I visited a university legged-robotics group this week. They need the lower half of a humanoid robot: a pelvis with a turning waist and two legs with six driven axes each, thirteen axes in all. They will develop walking and running control on it before any arms, trunk or head exist. With the later upper body it should make a figure 1.65 m tall with adult proportions.

What they ask for:
- Stand and walk with a 25 kg payload above the waist, and step up onto a 250 mm box with it. Run at 2.5 m/s without it.
- Legs that yield when the foot lands or somebody pushes them.
- Work in bouts of several minutes, in a dry laboratory at room temperature.
- At most 65 kg with ballast but without payload, for their gantry.
- At most 600 mm wide with straight legs, to fit between the treadmill's rails.
- Removable ballast above the waist, using barbell plates they own: two of 2 kg (154 x 22 mm) and two of 3 kg (182 x 24 mm), all with 50.5 mm holes.
- Power from their cabinet, 48 V DC and 40 A (120 A at peak), which has the fuse, brake chopper and stop button. Commands come by Ethernet. A trailing cable is accepted.
- A gantry rope always hangs over the robot. It must be able to catch robot and payload when the robot falls or the power is cut. A limp joint must not wreck itself or its cables.

We expect two robots a year. This is a premium product: performance and quick repair come before price, but they will compare quotations.

The maker is a small machine builder with its own machining and printing, and the usual subcontractors for castings, forgings, sheet metal, gears, heat treatment, mouldings, rubber and circuit boards.

---

**What the legs must bear**

An adult's hip joint sits at about 0.53 of body height, here 875 mm. I take 400 mm for the thigh, 415 mm for the shin and 85 mm from ankle to floor: 900 mm. My mass estimate, link by link, is 52 kg with 10 kg of plates. Counting every screw, bearing and cable brings it nearer 59 kg, so I load the joints with 59 kg, or 84 kg with payload.

For the step-up, the shin leans about 30°, so the knee stands 415 × sin 30° = 0.21 m ahead of the ankle. With the weight over the foot that asks 84 × 9.81 × 0.21 = 173 N·m. Running at twice body weight with a similar lever asks about 240 N·m. Standing on the ball of the foot, 100 mm ahead of the ankle, asks 82 N·m with payload.

**One drive in two sizes**

The legs must yield, so the reduction has to be low. A strain-wave gear at 100:1 would multiply the rotor's inertia by 10,000; 20:1 multiplies it by 400. The small motor's magnet ring alone then feels like 0.095 × 0.040² × 400 = 0.06 kg·m² at the joint. A simple planetary stage cannot give 20:1: beside a 132-tooth ring the sun would have seven teeth. Two stages in series need a second loaded carrier and more length, and length matters at the knee, where the drive lies outside the thigh. Mine is 59 mm long from flange to encoder. One longer than about 98 mm would break the 600 mm width.

I choose a compound planetary. A 44-tooth sun drives four stepped planets of 44 and 32 teeth. The large step rolls in a fixed ring of 132 teeth, and the small one turns an output ring of 120. The carrier turns five times as fast as the output, and the sun four times as fast as the carrier. All the meshes share one centre distance at one module, 0.6 or 0.8 mm.

The small drive gives 60 N·m rated and 176 N·m peak, turns at up to 20 rad/s, and measures 126 mm over its ribs. The large one gives 110 and 320 N·m, turns at up to 10 rad/s, and measures 167 mm. At an assumed efficiency of 0.94 their motors must peak at 9.4 and 17 N·m. One crossed roller bearing carries each output. Bores of 18 mm let a made-up cable with its plugs through the middle.

Four large drives serve hip pitch and knee; nine small ones serve the rest. The straight leg's inertia about the hip is roughly 2.8 kg·m², so 320 N·m swings it at over 100 rad/s². Twisting a loaded foot on the floor takes about 824 × 0.7 × 0.07 = 40 N·m, within the yaw drive's rating. The waist sees mainly inertia: 25 kg at 0.2 m radius is 1 kg·m², which 176 N·m handles easily.

**The hip, and its compromise**

The pitch drives sit back to back on the pelvis, their axes falling outward by 18°. That makes the pelvis a wedge, about 124 mm wide at the deck under the waist drive and 20 mm at the belly. The roll axes come 2 × 170 × cos 18° = 323 mm apart.

On one leg, the roll drive holds (21.4 × 0.162 + 15.2 × 0.323) × 9.81 = 82 N·m, or about 94 at the heavier mass. The payload adds 40. That is over the small drive's rating but under its peak. A large drive would cure this, but the bracket leaves 70 mm between its wall and the roll axis, and the large drive's radius is 83.5 mm. The hips would move outward and the moment would grow with them. I keep the small one for now; its heat stays an open point. A second bearing, seated in the cup behind the roll drive and running on an axle in the bracket's rear arm, helps carry the pitch torque; I estimate up to 3.8 kN on it.

**Knee and ankle drives kept high**

A 167 mm drive on the knee axis would stand 84 mm before and behind the joint and obstruct folding. I put it 148 mm higher and drive the shin through a parallelogram with 56 mm levers. The levers lean 25° with the leg straight, so they also stop 25° short of dead centre at 130° of bend. At both ends the effective lever is 56 × sin 25° = 23.7 mm, and peak torque pulls 13.5 kN in the link. On a 12 × 15 mm bush that is 75 MPa. The link's eye, with 180 mm² beside its bore, averages 75 MPa too; the peak at the bore's edge and its fatigue are still to be worked out.

A separate drive on each ankle axis would hang its mass at the foot and give pitch 176 N·m at most. Instead two small drives lie in the shin, with 75 mm cranks and rods to a bar behind the ankle. Moving together they pitch the foot; moving oppositely they roll it. In the stance the pair gives 220 N·m peak in pitch (75 rated) and 115 in roll (39 rated). Loading the sole's edge, 46 mm out, with 84 kg asks 38 N·m in roll.

**Materials for two robots a year**

No mould or casting pattern pays at this volume. Structural parts are milled or turned from 7075-T6, with pockets open to a cutter. The thigh is a frame with a screwed-on inner plate, so both sides can be machined and the knee drive's linkage goes in between. Gears are case-hardened 16MnCr5. A hob cannot run out against the larger step of a planet, so wheel and pinion are cut separately, then splined and pressed together. The knee axle, the toe bracket and the pins of the knee clevis and the ankle are 42CrMo4. Covers and foot trays are powder-printed PA12. The ballast carrier is hollow where no cutter reaches, so an outside shop prints it in aluminium AlSi10Mg. Screws that carry load through the foot trays and the carrier tighten on steel sleeves; the carrier's floor is faced to suit them, to a slight nip.

Motors, bearings, rod ends, encoder magnets, eye bolts and connectors are bought. The plates sit on nylon bushes over a 42 mm bar, and screwed collars clamp them against the carrier.

**Cables, power loss and repair**

A hub board behind the pelvis turns Ethernet into three CAN buses and fuses three 48 V branches at 30 A. A small drive at rated torque and full speed draws 60 × 20 / (0.94 × 48) = 27 A before motor losses. Each leg's bus runs from driver to driver, through the hollow hip joints. Across the knee it makes a free bend between two clips, without twist. The tether socket's soldered pins wear shrink sleeves, as the carrier round them is metal.

Since the rope catches the robot, I fit no brakes. Limp joints meet stops instead: dowels or lugs 5° beyond the hip ranges, urethane buffers at the waist, the folded shin on the thigh at 131.5°, and a dowel before each ankle crank's dead centre.

Each drive is built and run alone on the bench. The pelvis gets its waist and pitch drives, then the brackets and the pre-built hips, then thighs and shins with their covers, hub board and ballast. Drivers sit at the rear of their drives, so at knee and ankle a cover gives access; at the lower ankle drive the long rod, which crosses the cover, must come off first. Those of hip roll and yaw need their cups opened, and a hip pitch driver needs the leg taken off.

**Check against the brief**

- Thirteen axes: met.
- 1.65 m figure: met in leg length, with the hip roll axes at 900 mm; missed in proportion at the hips, which are wider than an adult's. Will the buyer accept this width?
- 25 kg payload: standing on one leg is within peak torque, 134 of 176 N·m at hip roll. In walking I estimate 85 N·m rms at hip roll against 60 rated, so continuous walking is missed. How many minutes the motor bears this at room temperature must be worked out, then tested; if too few, it needs cooling or a stronger motor.
- 250 mm step: reach and peak knee torque suffice; the step itself is to be tested. With the thigh at 80° and the knee at 110° the foot rises 815 − (400 × cos 80° + 415 × cos 30°) = 386 mm.
- Running at 2.5 m/s: not shown. Hip roll caps the ground force near 176 / 94 = 1.9 body weights, short of the two assumed above. It needs a stronger drive, or a gait worked out to stay below the cap; then a test.
- Yielding legs: to be tested, as friction decides it too.
- 65 kg: not shown. The estimate of 59 kg leaves under a tenth, and the hub's cover and missing stops add to it; to be summed again with them, then weighed.
- 600 mm width: met, 521 mm over the thigh covers.
- Dry laboratory: met; bare steel and open grilles suit it.
- Ballast plates: met, 10 kg, on 50.2 mm bushes in their 50.5 mm holes.
- 48 V, 40 A and Ethernet: the interfaces are met at 40 A, as two 28 A contacts share each pole. At the 120 A peak each contact takes 60 A; how long they and the 30 A fuses bear their peaks must be worked out. The average current in running is to be tested.
- Rope catch: at three times the weight, at most 2.5 kN passes through eight sleeve heads in the carrier, about 13 MPa on average. The factor of three is assumed, and has to be checked against the gantry rope's slack and stretch. To be load-tested. A pull to the front or rear, 0.1 m above them, can put 2500 × 0.1 / (4 × 0.059) = 1.1 kN on one head. An open notch leaves that head only 17 mm² of the carrier, which then sees about 60 MPa. Printed nylon breaks at about 48 MPa; the aluminium carrier yields at about 200, and with it metal carries the pull all the way from the bar to the waist drive.
- Limp joints: waist and hips have stops at both ends, their impacts to be tested. Missed at the straight end of the knee, where the link lands on its crank's fork about 3° past straight, and at the ankle, toes-down and in roll: none of these has a stop made for it. The knee needs one that meets before the link lands, and the ankle one for each of these ways. Their places and strength have to be worked out: the knee's must clear the folding shin, and the ankle's must leave free the pitch and roll that the two cranks share.
- Quick repair: met for the knee and upper ankle drivers, which lie behind screwed covers; missed at the lower ankle, at the hips, and at the waist, whose driver lies under the ballast carrier. Will the buyer accept the longer work there?
- Price: not costed; the subcontractors' quotations are needed first.

Other weak spots follow from my own choices. I estimate 480 MPa at a screw hole in the toe bracket with the foot at the end of its range, close to the yield of 7075. This bracket is therefore 42CrMo4, quenched and tempered to a yield of at least 650 MPa, which adds 0.27 kg at each foot. The printed foot sees about 32 MPa with full load on the toe tip, of the 48 at which it breaks. Its fatigue under repeated steps is to be worked out; if it falls short, the tray needs a thicker floor. The ankle cannot roll fully beyond 40° of downward pitch. The hub board and its plugs lie open behind the pelvis. A dropped tool could short them and start a fire, so they need a cover. Its shape has to be worked out round the plugs, the feeds and the waist loop, which moves with the waist.

**Open points**

The model that follows has neither the hub's cover nor the missing stops.
- Release waits for both, for the sums still open on mass, hip roll, supply peaks, knee link and printed foot, and for the rope's load test.
- It also waits for the buyer's two answers, as a no would change the hips or the way to the drivers.

design.py (build123d, millimetres) builds the pieces and their assembly, and ends with product, the parts list, where each made piece names the folder of its shop programs. Its other words: bodies: what moves as one, the first standing still; joins: how the copies of a body hold; joints: a tree, each at 0 in the pose drawn; loops: pins that close a linkage; couples: gears, screws, belts and cables; cables: drawn only; order: each copy with the way it comes from, and how far; show: about six seconds of the product at work; yearly: how many are made in a year; spec: the ratings, loads, sizes and flows of such a product; drives: what moves each axis; tools: tool points with their payload; balances: it walks, flies, swims or balances; harnesses: wires and cables with their ends, holds and runs, cut to length; tolerances: datums, sizes and fits that matter, by piece. Part 1 of 4:

FILE: design.py
"""Humanoid lower body: a waist and two six-axis legs on thirteen 20:1 compound planetary drives."""

from collections import defaultdict, namedtuple
from functools import cache
from math import acos, asin, atan2, cos, degrees, dist, pi, radians, remainder, sin, sqrt, tan

from build123d import *


# ---- Skeleton. In each link x points outward (left leg), y to the rear, z up.
CANT = 18  # the hip pitch axes fall outward
HIP = 170  # pelvis centre to roll axis, along the pitch axis
THIGH, SHIN, ANKLE = 400, 415, 85
WAIST_Z, PITCH_U, ROLL_Y, YAW_Z = 86, 78, -20, -142  # front faces of the drives
KNEE_DRIVE_Z, UPPER_Z, LOWER_Z = -252, -90, -214
KNEE_LEVER, KNEE_LEAD = 56, 25  # crank and clevis: length, and lean with the leg straight
ANKLE_LEVER, ROD_X, HEEL_BAR = 75, 49, (66, 24)
LONG_ROD, SHORT_ROD = 296, 194
ANKLE_TORQUE = {"pitch": dict(rated=75, peak=220), "roll": dict(rated=39, peak=115)}  # N m in the stance, from two drives through the rods
STANCE = {1: dict(pitch=22, roll=-2, yaw=-1), -1: dict(pitch=20.5, roll=-1, yaw=-1)}
LEFT_KNEE, WAIST_TURN = 41, 0
# From the straight leg. The controller keeps these limits, keeps the feet apart, and lets an ankle roll fully only above -40 of pitch
RANGES = {"waist": (-60, 60), "hip pitch": (-35, 110), "hip roll": (-20, 40), "hip yaw": (-45, 45),
          "knee": (0, 130), "ankle pitch": (-45, 40), "ankle roll": (-20, 20)}
# Hard stops save cables and covers from a limp joint: waist and hips beyond their ranges, the folded knee, the ankle cranks short of dead centre
OVERRUN, KNEE_STOP, CRANK_STOP = 5, 131.5, 86
VOLTS, SUPPLY_AMPS, LEG_AMPS = 48, 40, 27

# ---- Drives. z runs from the front face to the rear
Size = namedtuple("Size", "name module stator gap magnets bearing body ribs ring_screws bolts bolt pilot leads rated peak speed")
SMALL = Size("Small", 0.6, 110, 86, 77, 90, 116, 118, 82, 68, 5, 50, 48, 60, 176, 1150)
LARGE = Size("Large", 0.8, 151, 120, 110, 120, 157, 159, 109, 90, 6, 70, 64, 110, 320, 570)
SUN, WHEEL, PINION, FIXED_RING, OUTPUT_RING, PLANETS = 44, 44, 32, 132, 120, 4  # 3K train
CARRIER_RATIO = WHEEL * OUTPUT_RING / (WHEEL * OUTPUT_RING - FIXED_RING * PINION)
PLANET_RATIO = -CARRIER_RATIO * FIXED_RING / WHEEL
RATIO = CARRIER_RATIO * (1 + FIXED_RING / SUN)
BACKLASH, PRESSURE_ANGLE, EFFICIENCY = 0.04, 20, 0.94
RIBS, RIB_R, RIB_FILLET = 16, 4, 3.5
FLANGE_FACE, FLANGE_FLOOR, PILOT_H, RING_SCREW_Z = -8, -0.5, 2.5, -2.5
ROLLER_Z, SEAM_Z, PINION_Z, WHEEL_Z = (2, 10), (11, 13), (3, 12), (12, 19)
CARRIER_FLOOR, PLATE_Z, POST_TOP, CARRIER_TOP, POST_D = 2.6, 19.5, 20.3, 25, 9
RING_SCREWS, THRUST_T, SHIELD_T, LABYRINTH = 12, 0.3, 0.38, 0.4
# The output ring lies solid on its flange. Its underside, and the spigot that shuts the crossed roller's split outer ring, are ground to suit each bearing, to a nip.
RING_NIP, NIP = 0.02, 0.03
STACK_Z, END_TURN, SLOTS, POLES = (20.5, 33.5), 3, 36, 32
WEB_TOP, SPIGOT_TOP, SPLINE_Z, KEY_W, KEYWAY_FLOOR = 13.5, 14.5, 15.5, 4, 11.3
REAR_WALL, DRIVE_LEN, BOARD_Z, BOARD_T = 37.5, 40, 43, 1.6
SHAFT_D, SHAFT_BORE, SHAFT_END = 25, 20.5, 41
TUBE_D, TUBE_BORE, TUBE_END = 19.7, 18, 49.9  # an XT60 plug passes
# The first of the sun's bearings 6705 and its hub are pressed up to a collar. The other two slide on, and a snap ring WR25 holds them against the hub.
SUN_BEARINGS, SUN_COLLAR, SUN_RELIEF, SNAP_Z = (21, 30, 35), 27, (24.4, 0.8), 39
SNAP_RING = (24.2, 27.7, 1.2)
PIN_D, NEEDLE_D = 8, 11.02  # on an m6 pin, 1.5 mm needles keep 0.005 to 0.025 of play in this bore
# Two nonius scales of 32 pole pairs, each 0.4 from its reader. The field of their 1.5 mm poles has fallen below 1% at the other reader.
SCALE_D, READER_R, ROTOR_SCALE_Z, OUTPUT_SCALE_Z = 34.5, 13.5, (40.3, 41.7), 45.9
SCALE_BORE, SCALE_T, SCALE_SCREW_Z, SCALE_HUB_TOP = 22, 1.2, 48.9, 50.7  # the output's scale is bonded to a hub that comes off
BOARD_R, BOARD_FLAT, BOARD_TAB, BOARD_BORE = 45, 18.5, 47, 20.4
BOARD_HOLES = [(41, 0), (-26, 31), (-26, -31)]
COOLING_PAD, COOLING_X, COOLING_GAP = (12, 44), -31, 0.75  # the board squeezes a pad of 1 mm by a quarter
LEAD_PITCH, LEAD_HOLE = 5.5, 2.1  # the motor's five leads
POWER_X, CAN_X, MOUTH_Y = 27, 41, 19.5  # two XT60PW and two JST GH sockets, back to back on the board's tab
CRANK_BOLTS, CRANK_DOWELS = 32, 3  # bolt circle of the ankle cranks; the 6 mm dowels on it carry the torque
BUS_D, CLIP_H = 6.1, 4.6  # the bus harness, and its height in a clip
SLEEVED_D, LOOP_D, CLAMP_TAB = 7, 14, 1.5  # the bus across the knee; the waist loop; the tab of their P-clips
PLUG_WAY = (21, 9.5)  # an oval hole that an XT60 plug passes; a slit grommet then shuts it
SLIP, TIGHT = 0.04, 0.03  # taken off a pilot; added to a pressed shaft
GRIP = 0.01  # on the seats of thin bearing rings
CLAMP_GAP = 0.2  # a pin ends this far inside the ring that its end screw clamps
DOWEL_TIGHT, DOWEL_SLIP = 0.02, 0.03  # a reamed hole is this much under or over its dowel

# ---- Pelvis and ballast
PELVIS_FACE, PELVIS_R, PELVIS_BORE = PITCH_U - DRIVE_LEN, 84, 74
PELVIS_Z = -PELVIS_FACE * sin(radians(CANT))
PELVIS_CEILING, PELVIS_FLOOR, PELVIS_DECK = 50, -64, 68
PORT_RISE, HUB_TILT, HUB_SEAT, HUB_POST = 42, 60, 86, 10
BUFFER, BUFFER_SEAT = (14, 25), (56, 10, 75.3)  # two urethane buffers, which a lug under the waist drive meets 2.5 degrees past the range
WAIST_CLOCK, WAIST_LUG = -67.5, ((48, 10), (62.5, 13.5), 16)  # the lug's inner and outer radius, each with its half angle, and its height
HUB_BOARD, HUB_HOLES = (96, 80), [(x, y) for x in (-35, 35) for y in (-24, 24)]
HUB_BUSES = {"right": (-22.5, -35.5), "waist": (-5, 8.5), "left": (22.5, 35.5)}  # power and CAN sockets along its lower edge
HUB_PORTS = {"sensor": 31, "power": (-1, -16), "data": (19, -33)}
LOOP_CLAMP = (-1, -16, 70)  # the waist loop is clamped over its power plug
IMU_SCREWS, GUARD_SCREWS = [(0, -12), (0, 12)], [(0, -23), (0, 23)]
SLEEVE_TOP, CARRIER_HALF, CARRIER_R, CARRIER_Z, CARRIER_DECK, CARRIER_NOTCH = 72, 76, 68, 194, 243, 175
BELLY_WALL = 2.4  # of the ballast carrier
BAR_D, BAR_BORE, BAR_LEN, BAR_Z, EYE_SEAT, EYE_SHANK = 40, 36, 420, 218, 36, 30
BAR_THREAD, BAR_PITCH, BAR_THREAD_X, PLATE_BORE = 42, 1.5, (118, 134), 50.5  # Olympic plates on bushes; the collars are nuts that clamp them
EYE_SLEEVE = (8.4, 16, 20)  # each eye bolt is tightened on steel, down to a flat of the barrel nut
LIMITERS = {4: (6, 8.5, 11), 5: (7, 12, 12)}  # steel sleeves for screws through printed pieces: shank, head, length
PLATES = {3: (182, 24), 2: (154, 22)}  # kg: diameter, thickness
PELVIS_BUSHES = {"left": (11.5, -51, 90), "right": (-11.5, -51, 90), "waist": (0, -22, 0)}  # plug ways at the rear and their turn
SENSOR_BUSH = (0, -38)
LOOP_BUSH = (18, 186)
SOCKET, SOCKET_SCREWS = (-22, 62, 204), [(u, v) for u in (-10, 10) for v in (-10, 10)]  # M23 flange socket

# ---- Hip
ARM_R, FRONT_ARM, REAR_ARM, YOKE_BACK, YOKE_INSIDE = 41, (-55, -39), (52, 64), PITCH_U - FLANGE_FACE - HIP, -70
ROLL_PLATE_T, ROLL_RING_T, ROLL_CUP_TOP, YAW_CUP_TOP, SADDLE_H, SADDLE_REAR = 10, 6, 65, 68, 12, 37
YAW_SEAM, YAW_CLIP = 56, (105, 49.3)  # a cable clip on the sleeve's wall
HIP_DECK = YAW_Z + YAW_CUP_TOP
SADDLE_SCREWS, SADDLE_DOWELS = (-32, -11, 11, 32), (-21.5, 21.5)  # the dowels carry the leg
AXLE_D, PLUG_DECK = 26, 13
ROLL_SEAT, ROLL_BEARING_W, ROLL_BOSS_TOP = 42, 9, ROLL_CUP_TOP + 6  # the roll drive's rear bearing, a 6905
PITCH_LUG, PITCH_STOP_R, ROLL_STOP_R, YAW_GROOVE = (66, 73.5, 14), 73, 56, 5.4  # stops: the lug's radii and width, dowels' radii, a groove's width
DUCT_D, DUCT_R, DUCT_ANGLE, DUCT_FOOT, DUCT_LUG = 17, 50, 57, (48, -9), 4  # one section all along

# ---- Thigh, shin and foot
THIGH_R, THIGH_ROOM, THIGH_NECK, THIGH_TOP, THIGH_TIP, WINDOW_Z = 88, 76, 52, -162, 27, -234
FORK, RELIEF, OUTER_FACE, INNER_FACE, COVER_X = 26, 35, 42, -40, 99
# The cups of the knee's tapered bearings sit back to back in the shin. The axle clamps both cheeks, both cones and the spacer between them
KNEE_SEAT, KNEE_OUT, KNEE_HEAD_R, KNEE_FLAT = 14, 40, 24, 12
AXLE_CAP_SCREWS, AXLE_CAP_SEAT = (-17, 17), -THIGH - 9
# The cable's two P-clips: place from the knee's axis, heading, side of the screw. The shin's stands on a post
KNEE_CLAMPS, KNEE_POST = {"thigh": ((-11, 43), 300, 1), "shin": ((-45, -4), 180, -1)}, 16
PLATE_SCREWS = [(s * y, z) for s in (-1, 1) for y, z in ((49.5, -183.5), (76, -221))]
PLATE_DOWELS = [(-64, -200.5), (64, -200.5)]
INNER_COVER_SCREWS = [(-81, -262), (81, -262), (-61, -311), (-38, -360), (26, -356), (0, -172)]
OUTER_COVER_SCREWS = [(-26, -358), (26, -358)]
THIGH_GROMMET, THIGH_GROMMET_TURN = (16.5, -170), -11
SHIN_HALF, SHIN_R, SHIN_WALL, LINK_HALF, ANKLE_FORK = 25, 66, 6, 7.5, 17
SHIN_FRONT = [(-47, 22), (-SHIN_R, -65), (-SHIN_R, -228), (-43, -295), (-32, -352)]
CLEVIS_FLOOR = [(-60, 34), (-20, 34), (40, -16)]
ANKLE_DRIVES = {"upper": (1, UPPER_Z, LONG_ROD), "lower": (-1, LOWER_Z, SHORT_ROD)}  # cap side, height, rod
ANKLE_CLOCK = {"upper": 180, "lower": 191.25}  # way of the drivers' sockets
SHIN_ROOM, CAP_NOTCH = 19, 60  # half width inside; where the cable enters a cap
LOWER_POCKET_TOP = -255  # the shin's lowest pockets end below the grooves for the drive's ribs, where its rails are thin
CAP_R, CAP_TOP, CAP_PANEL, GUARD_SEAM = 62, 53, 54.8, -31
TIES = {"Upper": (-22, -50, -84), "Middle": (-40, -56, -88), "Lower": (-332, 19, -66)}  # height, rear, front
BALL_D, BALL_NECK, BALL_W, BALL_ROOM, ROD_END_LEN, ROD_SETBACK = 18, 11, 20, 20.1, 36, 21
CRANK_HUB, CRANK_RIB, CRANK_STOP_R = 22, 10, 57
HEEL_BAR_D, HEEL_EYE_R, HEEL_EYE_HALF = 16, 12, 15
HEEL_PIN_D, HEEL_PIN_HALF = 12, ROD_X + BALL_W / 2 - CLAMP_GAP  # one hardened pin runs through the heel bar and both balls
HEEL_BALL, HEEL_SEAT, HEEL_RING_W = (22, 14.5), 26, 8  # spherical bearings that tilt by 27 degrees: ball and neck, outside, width
ROD_EYE_D, ROD_EYE_SHOULDER, ROD_EYE_LEN, HEEL_SETBACK = 32, 17, 40, 25
# Spherical plain bearings GE15-UK, PTFE lined: they take the rods' thrust along the roll axis. Bore, outside, widths of ball and ring
ANKLE_D, ANKLE_SEAT, ANKLE_BALL_W, ANKLE_RING_W = 15, 26, 12, 9
BALL_PROUD = (ANKLE_BALL_W - ANKLE_RING_W) / 2
LUG_R, LUG_Y, PEDESTAL, SOLE_T = 16.5, 30, -36, 4
POST_Z = -46  # the heel bracket's post stands in the pedestal
TONGUE_TOP, TONGUE_Z, TONGUE_END = -40, -57, 22  # the toe bracket reaches under the heel bracket and is bolted to it
TOE_LUG_T, TONGUE_FILLET = 14, 4  # lug and tongue carry the rods' thrust
HEEL_Y, TOE_Y, BALL_Y, FOOT_HALF, FOOT_RIM, ROCKER = 124, -142, -100, 50, -43, 24
# The foot's floor, and its haunches at both ends of the pedestal, each with its start, crest and end and the thickness at the crest
FOOT_FLOOR, HAUNCHES = 7, [(-160, -62, -25, 20), (45, 74, 110, 16)]
HEEL_SCREWS, TOE_SCREWS = [(0, 35), (0, 52)], [(x, y) for x in (-9, 9) for y in (-20, 14)]

# ---- ISO metric screws: pitch, clearance hole, counterbore, head diameter, key
METRIC = {2: (0.4, 2.4, 4.4, 3.8, 1.5), 3: (0.5, 3.4, 6.1, 5.5, 2.5), 4: (0.7, 4.5, 7.6, 7, 3), 5: (0.8, 5.5, 9.4, 8.5, 4),
          6: (1, 6.6, 10.8, 10, 5), 8: (1.25, 9, 14, 13, 6)}
WIDE_WASHERS = {5: (5.3, 15, 1.2), 6: (6.4, 18, 1.6)}  # ISO 7093
CUT, COMMON = Mode.SUBTRACT, Mode.INTERSECT
X, Y, Z = Plane.YZ, Plane.XZ, Plane.XY  # features run along these axes, sketched in (y, z), (x, z) and (x, y)


# ---- Sketching and feature helpers
def polar(r, angle, centre=(0, 0)):
    return centre[0] + r * cos(radians(angle)), centre[1] + r * sin(radians(angle))


def tight(d):
    """The reamed hole that holds a dowel."""
    return d - DOWEL_TIGHT


def sliding(d):
    """The reamed hole that a dowel or pin slides into."""
    return d + DOWEL_SLIP


def circle_of(d, count, start=0):
    return [polar(d / 2, start + 360 * k / count) for k in range(count)]


def pairs(d, *angles):
    return [polar(d / 2, way * a) for a in angles for way in (1, -1)]


def outline(*corners, bevel=False):
    """A face through corners (u, v) or (u, v, r); r rounds the corner, or bevels it."""
    runs, spots = [], [Vector(*c[:2]) for c in corners]
    for k, (p, corner) in enumerate(zip(spots, corners)):
        a, b = (spots[k - 1] - p).normalized(), (spots[(k + 1) % len(spots)] - p).normalized()
        if len(corner) == 2:
            runs.append([p])
        elif bevel:
            runs.append([p + a * corner[2], p + b * corner[2]])
        else:
            r, half = corner[2], acos(a.dot(b)) / 2
            runs.append([p + a * (r / tan(half)), p + (a + b).normalized() * (r / sin(half) - r), p + b * (r / tan(half))])
    with BuildSketch() as sketch:
        with BuildLine():
            for before, run in zip(runs[-1:] + runs, runs):
                Line(before[-1], run[0])
                if len(run) > 1:
                    (Line if bevel else ThreePointArc)(*run)
        make_face()
    return sketch.sketch


def disc(r, centre=(0, 0)):
    with BuildSketch() as sketch, Locations(centre):
        Circle(r)
    return sketch.sketch


def box(u0, u1, v0, v1, *r):
    return outline((u0, v0, *r), (u1, v0, *r), (u1, v1, *r), (u0, v1, *r))


def slots(width, *rows, turn=0):
    """Slots of one width; each row is (u, v, length)."""
    with BuildSketch() as sketch:
        for u, v, length in rows:
            with Locations((u, v)):
                SlotOverall(length, width, rotation=turn)
    return sketch.sketch


def plug_way(u, v, turn):
    return slots(PLUG_WAY[1], (u, v, PLUG_WAY[0]), turn=turn)


def teardrop(a, ra, b, rb):
    """Two circles and their tangents."""
    way = degrees(atan2(b[1] - a[1], b[0] - a[0]))
    spread = degrees(acos((ra - rb) / (Vector(*b) - Vector(*a)).length))
    with BuildSketch() as sketch:
        with BuildLine():
            back = ThreePointArc(polar(ra, way + spread, a), polar(ra, way + 180, a), polar(ra, way - spread, a))
            tip = ThreePointArc(polar(rb, way - spread, b), polar(rb, way, b), polar(rb, way + spread, b))
            Line(back @ 1, tip @ 0)
            Line(tip @ 1, back @ 0)
        make_face()
    return sketch.sketch


def merged(*shapes, blend=0, near=()):
    """The union of sketches, with the corners nearest to the given points blended."""
    with BuildSketch() as sketch:
        for shape in shapes:
            add(shape)
        if blend:
            fillet([sketch.vertices().sort_by_distance((*p, 0))[0] for p in near], blend)
    return sketch.sketch


def level(axis, at):
    return axis.offset(-at if axis is Y else at)


def pad(sketch, axis, a, b, mode=Mode.ADD):
    """Extrudes a sketch along an axis from a to b."""
    way = level(axis, b).origin - level(axis, a).origin
    return extrude(level(axis, a) * sketch, way.length, way.normalized(), mode=mode)


def turned(*corners, mode=Mode.ADD, on=Z):
    """Revolves corners (diameter, z) or (diameter, z, chamfer) about the normal of a plane."""
    profile = outline(*[(c[0] / 2, *c[1:]) for c in corners], bevel=True)
    return revolve(on.location * (Plane.XZ * profile), Axis(on.origin, on.z_dir), mode=mode)


def rounds(axis, spots, d, a, b, mode=Mode.ADD):
    with BuildSketch() as sketch, Locations(*spots):
        Circle(d / 2)
    pad(sketch.sketch, axis, a, b, mode)


def holes(axis, spots, d, a, b):
    rounds(axis, spots, d, a, b, CUT)


def tapped(axis, spots, m, mouth, end, blind=True):
    holes(axis, spots, m, mouth, end)
    if blind:
        pitch = METRIC[m][0]
        holes(axis, spots, round(m - pitch + 0.01, 1), end, end + (2 * pitch if end > mouth else -2 * pitch))


def clearance(axis, spots, m, mouth, end, seat=None):
    holes(axis, spots, METRIC[m][1], mouth, end)
    if seat is not None:
        holes(axis, spots, METRIC[m][2], mouth, seat)


def limited(axis, spots, m, mouth, end):
    """Stepped holes for headed steel sleeves that stand on the face "end"."""
    shank, head, length = LIMITERS[m]
    holes(axis, spots, shank + 0.3, mouth, end)
    holes(axis, spots, head + 0.6, mouth, end + (length if mouth > end else -length))


def seat(on, d, mouth, end):
    """A bore with a lead-in chamfer."""
    lead = 0.5 if end > mouth else -0.5
    turned((0, mouth), (d + 1, mouth), (d, mouth + lead), (d, end), (0, end), mode=CUT, on=on)


def tooth(module, count, inner, backlash):
    """One flank of an involute tooth (of a gap, in a ring gear) as (radius, degrees from its middle), from the inside out."""
    r, pressure = module * count / 2, radians(PRESSURE_ANGLE)
    involute = lambda a: tan(a) - a
    half = (pi * module / 2 + (backlash if inner else -backlash)) / (2 * r) + involute(pressure)
    radii = (r - 0.9 * module, r, r + 1.05 * module) if inner else (r - 1.25 * module, r, r + module)
    return [(q, degrees(half - involute(acos(min(1, r * cos(pressure) / q))))) for q in radii]


def gear(module, count, inner=False, backlash=BACKLASH):
    """A gear with a tooth on +x, or the opening of a ring gear with a tooth on +x and fully rounded roots."""
    flank, step, edges = tooth(module, count, inner, backlash), 360 / count, []
    for k in range(count):
        middle = step * (k + 0.5 * inner)
        up, down = [polar(r, middle - a) for r, a in flank], [polar(r, middle + a) for r, a in flank[::-1]]
        top = Edge.make_three_point_arc(up[-1], polar(module * (count / 2 + 1.33), middle), down[0]) if inner else Edge.make_line(up[-1], down[0])
        edges += [Edge.make_three_point_arc(*up), top, Edge.make_three_point_arc(*down),
                  Edge.make_line(down[-1], polar(flank[0][0], middle + step - flank[0][1]))]
    return Face(Wire(edges))


def planet_seat(size):
    """The ground diameter on which a planet wheel is pressed over its pinion's teeth."""
    return size.module * (PINION + 1)


def spline_bore(size):
    """The spline of a planet wheel. It takes the pinion's own teeth, cut down, so every way in gives the same planet.
    At the timing mark a gap of the wheel stands over a gap of the pinion; the four planets go in with their marks turned alike."""
    return Rot(0, 0, -180 / WHEEL) * (disc(size.module * PINION / 2) & gear(size.module, PINION, True, -BACKLASH / 2)).face()


def keyed_bore():
    """The bore of a rotor hub, with two keys of its own."""
    with BuildSketch() as sketch:
        Circle((SHAFT_D + GRIP - TIGHT) / 2)
        with PolarLocations(KEYWAY_FLOOR + 0.1, 2):
            Rectangle(2, KEY_W - SLIP, align=(Align.MIN, Align.CENTER), mode=CUT)
    return sketch.face()


@cache
def ribbed(size, gap=0):
    """The ribbed outline of a drive, or of the pocket that takes it."""
    with BuildSketch() as sketch:
        Circle(size.body / 2 + gap)
        with PolarLocations(size.ribs / 2, RIBS):
            add(Rot(0, 0, 180) * disc(RIB_R + gap))
        fillet(sketch.vertices(), RIB_FILLET - gap)
    return sketch.sketch


def mount_ribs(size):
    return circle_of(size.ribs, 8, 22.5)


def closing_ribs(size):
    return circle_of(size.ribs, 4, 45)


def cap_ribs(size):
    return circle_of(size.ribs, 4)


def planet_circle(size):
    return size.module * (SUN + WHEEL)


def posts(size, count=PLANETS):
    return circle_of(planet_circle(size) + 4, count, 45)


def flange_holes(size):
    return circle_of(size.bolts, 12, 15)


def carrier_d(size):
    return round(planet_circle(size)) + 15


def ring_rim(size):
    return round(size.module * (FIXED_RING + 11))


def nose(size):
    return size.bearing + 10


def pitch_stops(side):
    """The two dowels in a hip pitch drive's face that the bracket's lug meets."""
    beyond, (low, high) = OVERRUN + degrees(asin((PITCH_LUG[2] + 6) / 2 / PITCH_STOP_R)), RANGES["hip pitch"]
    return [polar(PITCH_STOP_R, side * (90 + a)) for a in (low - beyond, high + beyond)]


def frame(origin, z_dir, x_dir, side=1):
    """A plane in a link of the left leg (side 1), or its counterpart in the right leg (side -1)."""
    flip = lambda v: (side * v[0], v[1], v[2])
    return Plane(flip(origin), flip(x_dir), flip(z_dir))


def waist_frame():
    return frame((0, 0, WAIST_Z), (0, 0, 1), (*polar(1, WAIST_CLOCK), 0))


def pitch_frame(side):
    c, s = cos(radians(CANT)), sin(radians(CANT))
    return frame((PITCH_U * c, 0, -PITCH_U * s), (-c, 0, s), (0, 1, 0), side)


def knee_frame(side=1):
    return frame((OUTER_FACE, 0, KNEE_DRIVE_Z), (1, 0, 0), (0, 1, -1), side)


def ankle_frame(which, side=1):
    cap, z, _ = ANKLE_DRIVES[which]
    return frame((-cap * (SHIN_HALF - SHIN_WALL), 0, z), (cap, 0, 0), (0, *polar(1, ANKLE_CLOCK[which])), side)


def clamp_height(d):
    """From the foot of a P-clip to the middle of its cable."""
    return d / 2 + 2


def clamp_reach(d):
    """From the cable in a P-clip to its screw."""
    return d / 2 + 6.5


def knee_clamp_screw(link, knee_z=0):
    (y, z), heading, hand = KNEE_CLAMPS[link]
    return polar(clamp_reach(SLEEVED_D), heading + 90 * hand, (y, knee_z + z))


def pilot(size, on, bore):
    """The spigot that centres a link in an output flange; it rises from the plane."""
    turned((bore, 0), (size.pilot - SLIP, 0), (size.pilot - SLIP, PILOT_H, 0.5), (bore, PILOT_H), on=on)


# ---- Drive pieces
CAP_SCREWS = circle_of(SMALL.ribs, 8)


def make_front_housing(size, threaded=False, waist=False):
    b, lip = size.bearing, size.bearing + 4 + 2 * LABYRINTH
    with BuildPart() as part:
        pad(ribbed(size), Z, 0, SEAM_Z[0])
        if waist:
            (r0, a0), (r1, a1), height = WAIST_LUG
            front = -90 - WAIST_CLOCK
            lug = outline(polar(r0, front - a0), polar(r1 + 5, front - a1), polar(2 * r1, front), polar(r1 + 5, front + a1), polar(r0, front + a0))
            pad((lug & disc(r1)) - disc(r0), Z, -height, 0)
            clearance(Z, [polar(size.ribs / 2, front)], 4, -height, 0)
        else:
            turned((0, 0), (nose(size) - SLIP, 0), (nose(size) - SLIP, -2, 0.5), (0, -2))
        turned((0, -2), (lip, -2), (lip, 1.5), (b + 11, 1.5), (b + 11, ROLLER_Z[0]), (0, ROLLER_Z[0]), mode=CUT)
        seat(Z, b + 16 - GRIP, SEAM_Z[0], ROLLER_Z[0])
        clearance(Z, closing_ribs(size), 3, 0, SEAM_Z[0], None if waist else 3.3)
        if threaded:
            tapped(Z, mount_ribs(size), 4, SEAM_Z[0], 0, blind=False)
        else:
            clearance(Z, mount_ribs(size), 4, 0, SEAM_Z[0])
        if threaded and not waist:
            holes(Z, cap_ribs(size)[::2], tight(4), 0, SEAM_Z[0])  # the hip yaw's stop dowels
        if size is LARGE:
            tapped(Z, cap_ribs(size), 3, 0, 7)
            stops = pitch_stops(1) + pitch_stops(-1)
            holes(Z, stops, tight(6), 0, SEAM_Z[0])
            holes(Z, [p for p in circle_of(2 * PITCH_STOP_R + 0.5, 2 * RIBS, 90 / RIBS) if all(dist(p, q) > 12 for q in stops)], 6.5, SEAM_Z[0], 2)
    return part.part


def make_motor_housing(size):
    s = size.stator
    with BuildPart() as part:
        pad(ribbed(size), Z, SEAM_Z[1], DRIVE_LEN)
        seat(Z, s, SEAM_Z[1], STACK_Z[1])
        holes(Z, [(0, 0)], s - 1.4, STACK_Z[1], REAR_WALL)
        turned((s - 3, DRIVE_LEN), (s - SLIP, DRIVE_LEN), (s - SLIP, DRIVE_LEN + 1.5, 0.5), (s - 3, DRIVE_LEN + 1.5))
        rounds(Z, [(0, 0)], 38, 30, REAR_WALL)
        holes(Z, [(0, 0)], 30.4, 30, DRIVE_LEN)
        seat(Z, 32 - GRIP, SUN_BEARINGS[1], SUN_BEARINGS[1] + 4)  # bearings 6705
        seat(Z, 32 - GRIP, DRIVE_LEN, SUN_BEARINGS[2])
        rounds(Z, BOARD_HOLES, 6.5, DRIVE_LEN, BOARD_Z)
        w, h = COOLING_PAD
        pad(box(COOLING_X - w / 2, COOLING_X + w / 2, -h / 2, h / 2, 2), Z, DRIVE_LEN, BOARD_Z - COOLING_GAP)
        pad(slots(6, (-size.leads, 0, 4 * LEAD_PITCH + 6), turn=90), Z, REAR_WALL, DRIVE_LEN, CUT)
        tapped(Z, BOARD_HOLES, 3, BOARD_Z, REAR_WALL, blind=False)
        tapped(Z, closing_ribs(size), 3, SEAM_Z[1], 21)
        tapped(Z, CAP_SCREWS if size is SMALL else cap_ribs(size), 3, DRIVE_LEN, 32)
        clearance(Z, mount_ribs(size), 4, SEAM_Z[1], DRIVE_LEN)
        if size is LARGE:
            holes(X, [(0, 22)], 2.6, -size.ribs / 2 - RIB_R, -size.ribs / 2)
    return part.part


def make_fixed_ring(size):
    b, foot = size.bearing, ROLLER_Z[1] - NIP
    with BuildPart() as part:
        pad(ribbed(size), Z, *SEAM_Z)
        turned((0, foot), (b + 16 - SLIP, foot), (b + 16 - SLIP, SEAM_Z[1]), (size.stator - SLIP, SEAM_Z[1]),
               (size.stator - SLIP, SPIGOT_TOP), (size.stator - 4, SPIGOT_TOP), (size.stator - 4, WEB_TOP), (ring_rim(size), WEB_TOP),
               (ring_rim(size), PLATE_Z), (0, PLATE_Z))
        holes(Z, [(0, 0)], b + 11, foot, WHEEL_Z[0])
        clearance(Z, closing_ribs(size), 3, *SEAM_Z)
        clearance(Z, mount_ribs(size), 4, *SEAM_Z)
        pad(gear(size.module, FIXED_RING, True), Z, WHEEL_Z[0], PLATE_Z, CUT)
    return part.part


def shield_bore(size):
    return carrier_d(size) + 2 * LABYRINTH


def make_grease_shield(size):
    """With the carrier plate it shuts the gear room, a third full of NLGI 2 lithium EP grease, off from the motor."""
    return make_ring(shield_bore(size), ring_rim(size), SHIELD_T)


def make_output_ring(size):
    b, lip, top = size.bearing, ROLLER_Z[1] - RING_NIP, PINION_Z[1] - 0.5
    with BuildPart() as part:
        turned((0, PINION_Z[0]), (b + GRIP, PINION_Z[0], 0.5), (b + GRIP, lip), (b + 4, lip), (b + 4, top), (0, top))
        tapped(Z, circle_of(size.ring_screws, RING_SCREWS), size.bolt - 1, PINION_Z[0], top, blind=False)
        holes(Z, [p for k, p in enumerate(circle_of(size.ring_screws, 3 * RING_SCREWS)) if k % 3], 4.5 if size is SMALL else 7, PINION_Z[0], top)
        pad(gear(size.module, OUTPUT_RING, True), Z, PINION_Z[0], top, CUT)
    return part.part


def make_flange(size, ankle=False):
    b, room, top = size.bearing, round(size.module * OUTPUT_RING) + 3, PINION_Z[0]
    with BuildPart() as part:
        turned((0, FLANGE_FACE), (b + 4, FLANGE_FACE, 0.5), (b + 4, ROLLER_Z[0]), (b - SLIP, ROLLER_Z[0]), (b - SLIP, top, 0.3),
               (room, top), (room, FLANGE_FLOOR), (0, FLANGE_FLOOR))
        holes(Z, [(0, 0)], 21, FLANGE_FACE, FLANGE_FLOOR)
        if ankle:
            holes(Z, circle_of(CRANK_BOLTS, CRANK_DOWELS), tight(6), FLANGE_FACE, FLANGE_FLOOR)
        else:
            seat(Z, size.pilot, FLANGE_FACE, FLANGE_FACE + 3)
            pad(disc(size.pilot / 2 - 1) - disc(14), Z, FLANGE_FACE + 3, FLANGE_FLOOR - 2.2, CUT)
            holes(Z, [(size.bolts / 2, 0)], tight(4), FLANGE_FACE, FLANGE_FLOOR)
        bolts = circle_of(CRANK_BOLTS, 6, 30) if ankle else flange_holes(size)
        tapped(Z, bolts, size.bolt, FLANGE_FACE, FLANGE_FLOOR, blind=False)
        clearance(Z, circle_of(size.ring_screws, RING_SCREWS), size.bolt - 1, FLANGE_FACE, top, RING_SCREW_Z)
    return part.part


def make_cable_tube():
    with BuildPart() as part:
        turned((TUBE_BORE, -5, 0.7), (21 + TIGHT, -5, 0.4), (21 + TIGHT, FLANGE_FLOOR), (22.5, FLANGE_FLOOR), (22.5, 0.5), (20 + GRIP, 0.5),
               (20 + GRIP, 4.6), (TUBE_D, 5.1), (TUBE_D, TUBE_END, 0.2), (TUBE_BORE, TUBE_END))
    return part.part


def make_encoder_hub():
    """It stands on the end of the cable tube, which sets the scale's gap, and a set screw holds it."""
    shoulder, bore = OUTPUT_SCALE_Z + SCALE_T, sliding(TUBE_D)
    with BuildPart() as part:
        turned((bore, OUTPUT_SCALE_Z), (SCALE_BORE - SLIP, OUTPUT_SCALE_Z), (SCALE_BORE - SLIP, shoulder), (28, shoulder), (28, SCALE_HUB_TOP),
               (TUBE_BORE, SCALE_HUB_TOP, 0.4), (TUBE_BORE, TUBE_END), (bore, TUBE_END))
        tapped(X, [(0, SCALE_SCREW_Z)], 2, 14, 9.2, blind=False)
    return part.part


def make_carrier(size):
    with BuildPart() as part:
        turned((0, 0), (carrier_d(size), 0), (carrier_d(size), CARRIER_FLOOR), (31, CARRIER_FLOOR), (31, 5.5), (0, 5.5))
        rounds(Z, posts(size), POST_D - SLIP, CARRIER_FLOOR, POST_TOP)
        holes(Z, [(0, 0)], 25.4, 0, 5.5)
        seat(Z, 27 - GRIP, 0, 4.5)  # bearing 6704
        holes(Z, circle_of(planet_circle(size), PLANETS), PIN_D - TIGHT, 0, CARRIER_FLOOR)
        tapped(Z, posts(size), 3, POST_TOP, 12)
    return part.part


def make_carrier_plate(size):
    with BuildPart() as part:
        rounds(Z, [(0, 0)], carrier_d(size), PLATE_Z, CARRIER_TOP)
        holes(Z, [(0, 0)], 30.4, PLATE_Z, CARRIER_TOP)
        seat(Z, 32 - GRIP, CARRIER_TOP, 21)  # bearing 6705
        holes(Z, circle_of(planet_circle(size), PLANETS), sliding(PIN_D), PLATE_Z, CARRIER_TOP)
        holes(Z, circle_of(planet_circle(size), 2 * PLANETS, 22.5), 9 if size is SMALL else 12, CARRIER_TOP, PLATE_Z + 1)
        clearance(Z, posts(size), 3, CARRIER_TOP, PLATE_Z, 21.8)
        holes(Z, posts(size), POST_D, PLATE_Z, POST_TOP)
    return part.part


def make_sun(size):
    (collar, hub, _), pressed, free = SUN_BEARINGS, SHAFT_D + GRIP, SHAFT_D - GRIP
    with BuildPart() as part:
        pad(gear(size.module, SUN), Z, WHEEL_Z[0], collar)
        turned((0, 0), (40, 0), (40, WHEEL_Z[1]), (SUN_COLLAR, WHEEL_Z[1]), (SUN_COLLAR, collar), (0, collar), mode=COMMON)
        turned((0, collar), (pressed, collar), (pressed, hub), (free, hub), (free, SHAFT_END, 0.2), (0, SHAFT_END))
        for z, (d, width) in ((collar, SUN_RELIEF), (SNAP_Z, SNAP_RING[::2])):
            pad(disc(SHAFT_D) - disc(d / 2), Z, z, z + width, CUT)
        holes(Z, [(0, 0)], SHAFT_BORE, WHEEL_Z[0], SHAFT_END)
        if size is LARGE:
            holes(Z, [(0, 0)], SUN_COLLAR, WHEEL_Z[0], WHEEL_Z[1] - 2.5)
        for way in (-1, 1):
            pad(slots(KEY_W, (0, CARRIER_TOP + 10, 20 + KEY_W), turn=90), X, way * KEYWAY_FLOOR, way * SHAFT_D, CUT)
    return part.part


def make_planet_wheel(size):
    with BuildPart() as part:
        pad(gear(size.module, WHEEL), Z, *WHEEL_Z)
        seat(Z, planet_seat(size), WHEEL_Z[0], SPLINE_Z)
        pad(spline_bore(size), Z, *WHEEL_Z, CUT)
        holes(Z, [polar(size.module * (PINION + WHEEL - 2) / 4, -180 / WHEEL)], 1.2, WHEEL_Z[1], WHEEL_Z[1] - 0.3)  # timing mark
    return part.part


def make_planet_pinion(size):
    journal, tips, shoulder = planet_seat(size) + TIGHT, size.module * (PINION - 0.5), SPLINE_Z - 0.3
    with BuildPart() as part:
        pad(gear(size.module, PINION), Z, PINION_Z[0], WHEEL_Z[1])
        turned((0, 0), (40, 0), (40, WHEEL_Z[0]), (journal, WHEEL_Z[0]), (journal, shoulder), (tips, shoulder),
               (tips, WHEEL_Z[1], 0.3), (0, WHEEL_Z[1]), mode=COMMON)
        holes(Z, [(0, 0)], NEEDLE_D, PINION_Z[0], WHEEL_Z[1])
    return part.part


def make_rotor_hub(size):
    rim = size.magnets - SLIP
    with BuildPart() as part:
        turned((0, CARRIER_TOP), (27.6, CARRIER_TOP), (27.6, 26), (rim - 4, 26), (rim - 4, STACK_Z[0]), (rim, STACK_Z[0]),
               (rim, 29, 0.5), (27.6, 29), (27.6, 30), (0, 30))
        pad(keyed_bore(), Z, CARRIER_TOP, 30, CUT)
        holes(Z, posts(size, 2 * PLANETS), 15 if size is SMALL else 23, 26, 29)  # the carrier plate's screws go in through these
    return part.part


def make_stator(size):
    """A wound stator, 36 slots."""
    r0, r1 = size.gap / 2, (size.stator - SLIP) / 2
    with BuildPart() as part:
        turned((2 * r0, STACK_Z[0]), (2 * r1, STACK_Z[0]), (2 * r1, STACK_Z[1]), (2 * r0, STACK_Z[1]))
        with BuildSketch(Plane.XY.offset(STACK_Z[0] - END_TURN)), PolarLocations((r0 + r1) / 2, SLOTS):
            Rectangle(r1 - r0 - 3, 2 * pi * r0 / SLOTS - 0.5)
        extrude(amount=STACK_Z[1] - STACK_Z[0] + 2 * END_TURN)
    return part.part


def make_rotor(size):
    """A steel ring with 32 bonded magnets."""
    r = size.gap / 2 - 0.5
    with BuildPart() as part:
        with BuildSketch(Plane.XY.offset(STACK_Z[0])):
            Circle(r)
            Circle(size.magnets / 2, mode=CUT)
            with PolarLocations(r, POLES):
                Rectangle(4, 1, mode=CUT)
        extrude(amount=STACK_Z[1] - STACK_Z[0])
    return part.part


def make_rotor_scale():
    """The magnetised face lies over the end of the sun's shaft."""
    low, high = ROTOR_SCALE_Z
    with BuildPart() as part:
        turned((SHAFT_D + SLIP, low), (SCALE_D, low), (SCALE_D, high), (SHAFT_BORE, high), (SHAFT_BORE, SHAFT_END), (SHAFT_D + SLIP, SHAFT_END))
    return part.part


def make_driver_board(size):
    tab = -size.leads - 3
    with BuildPart() as part:
        pad(merged(disc(BOARD_R) & box(-BOARD_R - 1, BOARD_FLAT, -BOARD_R - 1, BOARD_R + 1), box(0, BOARD_TAB, -MOUTH_Y, MOUTH_Y, 1.5),
                   outline(polar(BOARD_R, 130), (-45, 25, 8), (tab, 14, 2), (tab, -14, 2), (-45, -25, 8), polar(BOARD_R, -130)),
                   blend=1.5, near=[(BOARD_FLAT, -MOUTH_Y), (BOARD_FLAT, MOUTH_Y)]), Z, 0, BOARD_T)
        holes(Z, [(0, 0)], BOARD_BORE, 0, BOARD_T)
        holes(Z, BOARD_HOLES, 3.2, 0, BOARD_T)
        holes(Z, [(-size.leads, k * LEAD_PITCH) for k in (-2, 0, 2)], LEAD_HOLE, 0, BOARD_T)
    return part.part


def make_thermal_pad():
    with BuildPart() as part:
        Box(*COOLING_PAD, 1, align=(Align.CENTER, Align.CENTER, Align.MIN))
    return part.part


# ---- Pelvis and ballast
def pelvis_plane(from_top):
    """A plane through the pelvis barrel's axis; its normal leans to the rear by that angle."""
    return Plane((0, 0, PELVIS_Z), (1, 0, 0), (0, sin(radians(from_top)), cos(radians(from_top))))


WAIST_BOLTS, WAIST_DOWEL = circle_of(SMALL.bolts, 6, 30), 45


def make_pelvis():
    neck, hub, port = WAIST_Z + FLANGE_FACE, pelvis_plane(HUB_TILT), pelvis_plane(PORT_RISE - 90)
    centre, bottom = (0, PELVIS_Z), PELVIS_Z - PELVIS_R
    on_seat = lambda along: tuple(hub.from_local_coords((0, along, HUB_SEAT)))[1:]
    deck = outline((-42, PELVIS_Z), (-42, PELVIS_DECK), (*on_seat((PELVIS_Z + HUB_SEAT / 2 - PELVIS_DECK) / sin(radians(HUB_TILT))), 3),
                   (*on_seat(30), 2), (70, on_seat(30)[1] - 14))
    with BuildPart() as part:
        pad(merged(disc(PELVIS_R, centre), deck, blend=7.5, near=[(-41, 61), (83, 0)]), X, -65, 65)
        pad(box(-70, 70, PELVIS_DECK, 90), X, -65, 65, CUT)
        room = merged(disc(PELVIS_BORE, centre) & box(-80, 80, PELVIS_FLOOR, PELVIS_CEILING), box(-48, 48, 0, PELVIS_CEILING, 7.5),
                      blend=10, near=[(-46, PELVIS_FLOOR), (46, PELVIS_FLOOR)])
        pad(room, X, -65, 65, CUT)
        pad(box(-40, 40, bottom, bottom + 4), X, -65, 65, CUT)
        for side in (1, -1):
            face = pitch_frame(side)
            pad(disc(130), face, DRIVE_LEN, -20, CUT)
            holes(face, [(0, 0)], LARGE.stator + 0.2, DRIVE_LEN, DRIVE_LEN + 2)
            tapped(face, mount_ribs(LARGE), 4, DRIVE_LEN, DRIVE_LEN + 11.5)
        rounds(Z, [(0, 0)], 80, PELVIS_DECK, neck)
        pilot(SMALL, Z.offset(neck), 0)
        holes(Z, [(0, 0)], 22, PELVIS_CEILING, neck + PILOT_H)
        holes(Z, [(0, 0)], 44, PELVIS_CEILING + 4, neck + PILOT_H)
        pad(slots(7, (0, PELVIS_DECK + 4.5, 34)), Y, -45, -30, CUT)
        x, y, z = BUFFER_SEAT
        for way in (-1, 1):
            pad(box(way * x - 5.5, way * x + 5.5, y, y + 14, 2), Z, PELVIS_DECK, z + 6.5)
            tapped(Y, [(way * x, z)], 5, y, y + 14, blind=False)
            pad(box(-21, 21, PELVIS_CEILING - 10, PELVIS_DECK - 7, 7.5), X, way * 41, way * 65, CUT)
        clearance(Z, WAIST_BOLTS, 5, neck, PELVIS_CEILING)
        holes(Z, [polar(SMALL.bolts / 2, WAIST_DOWEL)], sliding(4), neck, neck - 6)
        holes(Z, [(0, -SMALL.bolts / 2), (0, SMALL.bolts / 2)], 10, bottom, PELVIS_FLOOR)  # for the screwdriver
        clearance(Z, IMU_SCREWS, 3, bottom, PELVIS_FLOOR, PELVIS_FLOOR - 4)
        tapped(Z, GUARD_SCREWS, 3, bottom + 4, bottom + 12)
        tapped(hub, HUB_HOLES, 3, HUB_SEAT, HUB_SEAT - 9.5)
        pad(box(-28, 28, -36, 22, 7.5), hub, HUB_SEAT, HUB_SEAT - 7, CUT)
        holes(port, [(0, 0)], 58, PELVIS_R - 3, PELVIS_R + 10)
        holes(port, [(0, 0)], 28, 55, PELVIS_R)
        holes(port, pairs(42, 0, 35, 145)[1:] + [(-21, 0), (0, 21)], 2.5, PELVIS_R, PELVIS_R - 8)
        pad(slots(9.5, *[(0, PELVIS_Z + z, length) for z, length in ((25, 38), (2, 31), (-21, 24), (-42, 16))]), Y, -90, -50, CUT)
        for x, z, floor in ((25, 36, -72), (19, 13.5, -79), (14, -10, -80), (11, -32, -74)):
            holes(Y, [(-x, PELVIS_Z + z), (x, PELVIS_Z + z)], 3.3, -90, floor)
        for inlet in PELVIS_BUSHES.values():
            pad(plug_way(*inlet), Y, 50, 95, CUT)
        holes(Y, [SENSOR_BUSH], 10, 50, 95)
    return part.part


def make_pelvis_guard():
    flat = PELVIS_Z - PELVIS_R + 4
    with BuildPart() as part:
        with BuildSketch(Plane.XZ.shift_origin((0, 0, PELVIS_Z))):
            with BuildLine():
                belly = [(-44, -88), (-33, -92), (-22, -90), (0, -93), (22, -90), (33, -92), (44, -88)]
                for k in (0, 2, 4):
                    ThreePointArc(*belly[k:k + 3])
                Polyline(belly[-1], (44, 0), (-44, 0), belly[0])
            make_face()
        revolve(axis=Axis((0, 0, PELVIS_Z), (1, 0, 0)))
        rim = PELVIS_Z - 50
        with BuildPart(mode=COMMON):
            pad(box(-100, 100, -110, rim), X, -50, 50)
            pad(merged(box(-21, -10, rim - 5, rim + 8, 2), box(10, 21, rim - 5, rim + 8, 2)), Y, -100, 0)
        pad(disc(PELVIS_R + 0.3, (0, PELVIS_Z)) & box(-90, 90, flat, 0), X, -50, 50, CUT)
        for side in (1, -1):
            holes(pitch_frame(side), [(0, 0)], LARGE.ribs + 2 * RIB_R + 1, -10, DRIVE_LEN + 0.3)
            holes(pitch_frame(side), [(0, 0)], 240, -20, 10)
        clearance(Z, GUARD_SCREWS, 3, flat - 20, flat, flat - 3)
    return part.part


def make_pitch_ring():
    with BuildPart() as part:
        turned((149, -6, 1), (177, -6, 2.5), (177, 9, 1.5), (167.8, 9), (167.8, 0), (149, 0))
        holes(Z, pitch_stops(1) + pitch_stops(-1), 7, -6, 0)
        holes(Z, mount_ribs(LARGE), 8.2, -4.5, 0)
        clearance(Z, cap_ribs(LARGE), 3, -6, 0, -2.5)
    return part.part


def make_hub_board():
    w, h = HUB_BOARD
    with BuildPart() as part:
        pad(box(-w / 2, w / 2, -h / 2, h / 2, 4), Z, 0, BOARD_T)
        holes(Z, HUB_HOLES, 3.2, 0, BOARD_T)
    return part.part


def make_hub_tray():
    """It shuts the gap under the board's 48 V pins, and its arch carries the waist loop's P-clip."""
    (w, h), (x, y, z) = (size / 2 for size in HUB_BOARD), LOOP_CLAMP
    face, rim = y + clamp_height(LOOP_D), HUB_POST - 0.5
    plan = lambda more: box(-w - more, w + more, -h - more, h + more, 4 + more)
    arch = lambda half, knee, crown, top: outline((-half, 0), (half, 0), (half, knee, 12), (crown, top, 12), (-crown, top, 12), (-half, knee, 12))
    with BuildPart() as part:
        pad(arch(w + 7, 40, 26, z + 5) - arch(w + 0.5, 37, 23, z - 5), Y, face, face + 8)
        for way in (-1, 1):
            pad(outline((face - 20, 0), (face + 28, 0), (face + 28, rim), (face + 8, 32), (face, 32), (face - 20, rim)), X, way * (w + 0.5), way * (w + 4))
        pad(plan(2.5), Z, 0, rim)
        pad(plan(0.5), Z, 2, rim, CUT)
        rounds(Z, HUB_HOLES, 7, 2, HUB_POST)
        clearance(Z, HUB_HOLES, 3, HUB_POST, 0)
        clearance(Y, [(x - clamp_reach(LOOP_D), z)], 4, face, face + 8)
    return part.part


def make_buffer():
    d, length = BUFFER
    with BuildPart() as part:
        turned((0, -10), (5, -10), (5, 0), (d, 0), (d, length, 1.5), (0, length))
    return part.part


def make_imu():
    with BuildPart() as part:
        pad(box(-11, 11, -17, 17, 2), Z, 0, 9)
        holes(Z, IMU_SCREWS, 3, 0, 6)
    return part.part


def make_sleeve(top, spigot=False):
    """Carries a small drive's ribs on over its driver."""
    s = SMALL.stator
    with BuildPart() as part:
        pad(ribbed(SMALL), Z, DRIVE_LEN, top)
        seat(Z, s, DRIVE_LEN, top)
        if spigot:
            turned((s - 3, top - 1.5), (s, top - 1.5), (s, top), (s - SLIP, top), (s - SLIP, top + 1.5, 0.5), (s - 3, top + 1.5))
        clearance(Z, mount_ribs(SMALL), 4, DRIVE_LEN, top)
    return part.part


def eye_plane(way):
    return Plane((0, 0, BAR_Z), (1, 0, 0), (0, way, 1))

def make_ballast_carrier():
    """Printed in aluminium, as it carries the rope's pull. Its floor is faced to suit the screws' sleeves, to a slight nip."""
    waist, (x, y, z) = waist_frame(), SOCKET
    with BuildPart() as part:
        with BuildSketch(Plane.YZ) as section:
            with BuildLine():
                ThreePointArc((-CARRIER_R, CARRIER_Z), (0, CARRIER_Z - CARRIER_R), (CARRIER_R, CARRIER_Z))
                Polyline((CARRIER_R, CARRIER_Z), (30, CARRIER_DECK), (-30, CARRIER_DECK), (-CARRIER_R, CARRIER_Z))
            make_face()
            fillet(section.vertices(), 16)
        extrude(amount=CARRIER_HALF, both=True)
        pad(ribbed(SMALL, 0.4), waist, 30, SLEEVE_TOP, CUT)
        pad(box(-20, 20, -CARRIER_R, CARRIER_R), Z, WAIST_Z, WAIST_Z + SLEEVE_TOP, CUT)  # no feather edge where the pocket leaves the belly
        holes(waist, [(0, 0)], 100, SLEEVE_TOP, SLEEVE_TOP + 28)
        for way in (-1, 1):  # two chambers
            pad(outline((way * 14, 173, 3), (way * 60, 173, 3), (way * 63, 193, 8), (way * 36, 226, 3), (way * 26, 218, 9), (way * 24, 200, 20), (way * 14, 192, 9)),
                X, -CARRIER_HALF, CARRIER_HALF, CUT)
        with BuildPart(mode=CUT):  # the chambers reach down into both ends of the belly
            pad(disc(CARRIER_R - BELLY_WALL, (0, CARRIER_Z)) & box(-60, 60, WAIST_Z, 176), X, BELLY_WALL - CARRIER_HALF, CARRIER_HALF - BELLY_WALL)
            holes(Z, [(0, 0)], SMALL.ribs + 2 * (RIB_R + BELLY_WALL), WAIST_Z, CARRIER_Z)
        holes(X, [(0, BAR_Z)], BAR_THREAD + 0.3, -CARRIER_HALF, CARRIER_HALF)
        pad(box(-CARRIER_R - 1, 1.2 - CARRIER_R, CARRIER_Z - 7, CARRIER_Z - 5.5), X, -CARRIER_HALF, CARRIER_HALF, CUT)  # seam
        for way in (-1, 1):
            rounds(eye_plane(way), [(0, 0)], 24, BAR_THREAD / 2 + 1, EYE_SEAT - 0.5)
            holes(eye_plane(way), [(0, 0)], 24, EYE_SEAT - 0.5, 50)
            holes(eye_plane(way), [(0, 0)], EYE_SLEEVE[1] + 0.4, EYE_SEAT, 0)
        pad(box(x - 14, x + 14, z - 14, z + 14, 3), Y, 48, y)
        pad(box(x - 16, x + 16, z - 16, z - 7), Y, 48, y + 2)  # backs the corners of the socket's recess
        pad(box(x - 14, x + 14, z - 14, z + 14, 3), Y, y, 80, CUT)
        holes(Y, [(x, z)], 20.4, 40, y)
        tapped(Y, [(x + u, z + v) for u, v in SOCKET_SCREWS], 3, y, y - 8)
        rounds(Y, [LOOP_BUSH], 24, 56, 64)
        holes(Y, [LOOP_BUSH], 18, 50, 80)
        limited(waist, mount_ribs(SMALL), 4, 160, SLEEVE_TOP)
        for way in (-1, 1):  # the foremost and the rearmost sleeve lie in open notches of the belly
            pad(slots(LIMITERS[4][0] + 0.3, (0, CARRIER_NOTCH - 15, 30), turn=90), Y, way * SMALL.ribs / 2, way * CARRIER_R, CUT)
    return part.part


def make_ballast_bar():
    end, shoulder = BAR_LEN / 2, BAR_THREAD_X[1]
    half = [(BAR_THREAD, shoulder - 1), (BAR_D, shoulder), (BAR_D, end, 1), (BAR_BORE, end)]
    with BuildPart() as part:
        turned(*half, *[(c[0], -c[1], *c[2:]) for c in half[::-1]])
        for axis in (X, Y):
            holes(axis, [(0, 0)], EYE_SLEEVE[1] + 0.5, BAR_THREAD / 2, 10)
    return part.part


def make_barrel_nut():
    """Lies in the middle of the bar and takes both eye bolts."""
    d = BAR_BORE - 0.3
    with BuildPart() as part:
        turned((0, -10), (d, -10, 1), (d, 10, 1), (0, 10))
        for axis in (X, Y):
            pad(box(-12, 12, -12, 12), axis, EYE_SEAT - EYE_SLEEVE[2], d, CUT)
            tapped(axis, [(0, 0)], 8, d / 2, EYE_SEAT - EYE_SHANK - 1.9)
    return part.part


def make_limiter(m):
    shank, head, length = LIMITERS[m]
    with BuildPart() as part:
        turned((m + 0.3, 0), (shank, 0), (shank, length), (head, length), (head, length + 1), (m + 0.3, length + 1))
    return part.part


def make_bar_plug():
    with BuildPart() as part:
        turned((8, 0), (BAR_BORE - 0.2, 0), (BAR_BORE - 0.2, -10, 0.8), (30, -10), (30, -3), (8, -3))
    return part.part


def make_collar():
    with BuildPart() as part:
        turned((BAR_THREAD, 0), (58, 0, 0.5), (58, 10, 1), (BAR_THREAD, 10))
        tapped(X, [(0, 5)], 5, 29, 19, blind=False)
        holes(X, [(0, 5)], 5.2, -29, -24.5)  # for a pin spanner
    return part.part


def make_plate_bush():
    return make_ring(BAR_THREAD + 0.3, PLATE_BORE - 0.3, sum(t for _, t in PLATES.values()) - 1.5)


def make_weight_plate(kg):
    d, t = PLATES[kg]
    r, web, bore = d / 2, t / 2 - 4.5, PLATE_BORE / 2
    half = [(bore, 0), (30, 0, 2), (32, web), (r - 27, web), (r - 24, 0, 3), (r, 0, t / 2 - 1)]
    with BuildPart() as part:
        revolve(Plane.XZ * outline(*half, *[(c[0], t - c[1], *c[2:]) for c in half[::-1]]), Axis.Z)
    return part.part


def make_eye_bolt():
    with BuildPart() as part:
        turned((0, -EYE_SHANK), (8, -EYE_SHANK), (8, 0), (20, 0), (16, 6), (0, 6))
        with Locations((0, 0, 18)):
            Torus(14, 4, rotation=(90, 0, 0))
    return part.part


def make_tether_socket():
    with BuildPart() as part:
        turned((0, -8), (20, -8), (20, 14), (0, 14))
        pad(box(-13, 13, -13, 13, 2), Z, 0, 2.5)
        holes(Z, SOCKET_SCREWS, 3.2, 0, 2.5)
    return part.part


# ---- Hip
PITCH_BOLTS, ROLL_BOLTS = pairs(LARGE.bolts, 15, 45, 135, 165), pairs(SMALL.bolts, 15, 75, 105, 165)
AXLE_SCREWS, HIP_CAP_SCREWS = circle_of(34, 3), circle_of(70, 4, 45)
REAR_COVER_SCREWS = [(24, -24), (24, 24), (-58, -33), (-58, 33)]
PLUG_HOLDER_SCREWS = [(-45, -30), (-45, 30)]
YOKE_FACE = Plane((YOKE_BACK, 0, 0), (0, 0, 1), (-1, 0, 0))
YOKE_GROMMET, ROLL_WAY_R, YAW_WAY = -77, DUCT_R - 1, (DUCT_FOOT[0] - 1, DUCT_FOOT[1])  # plug ways
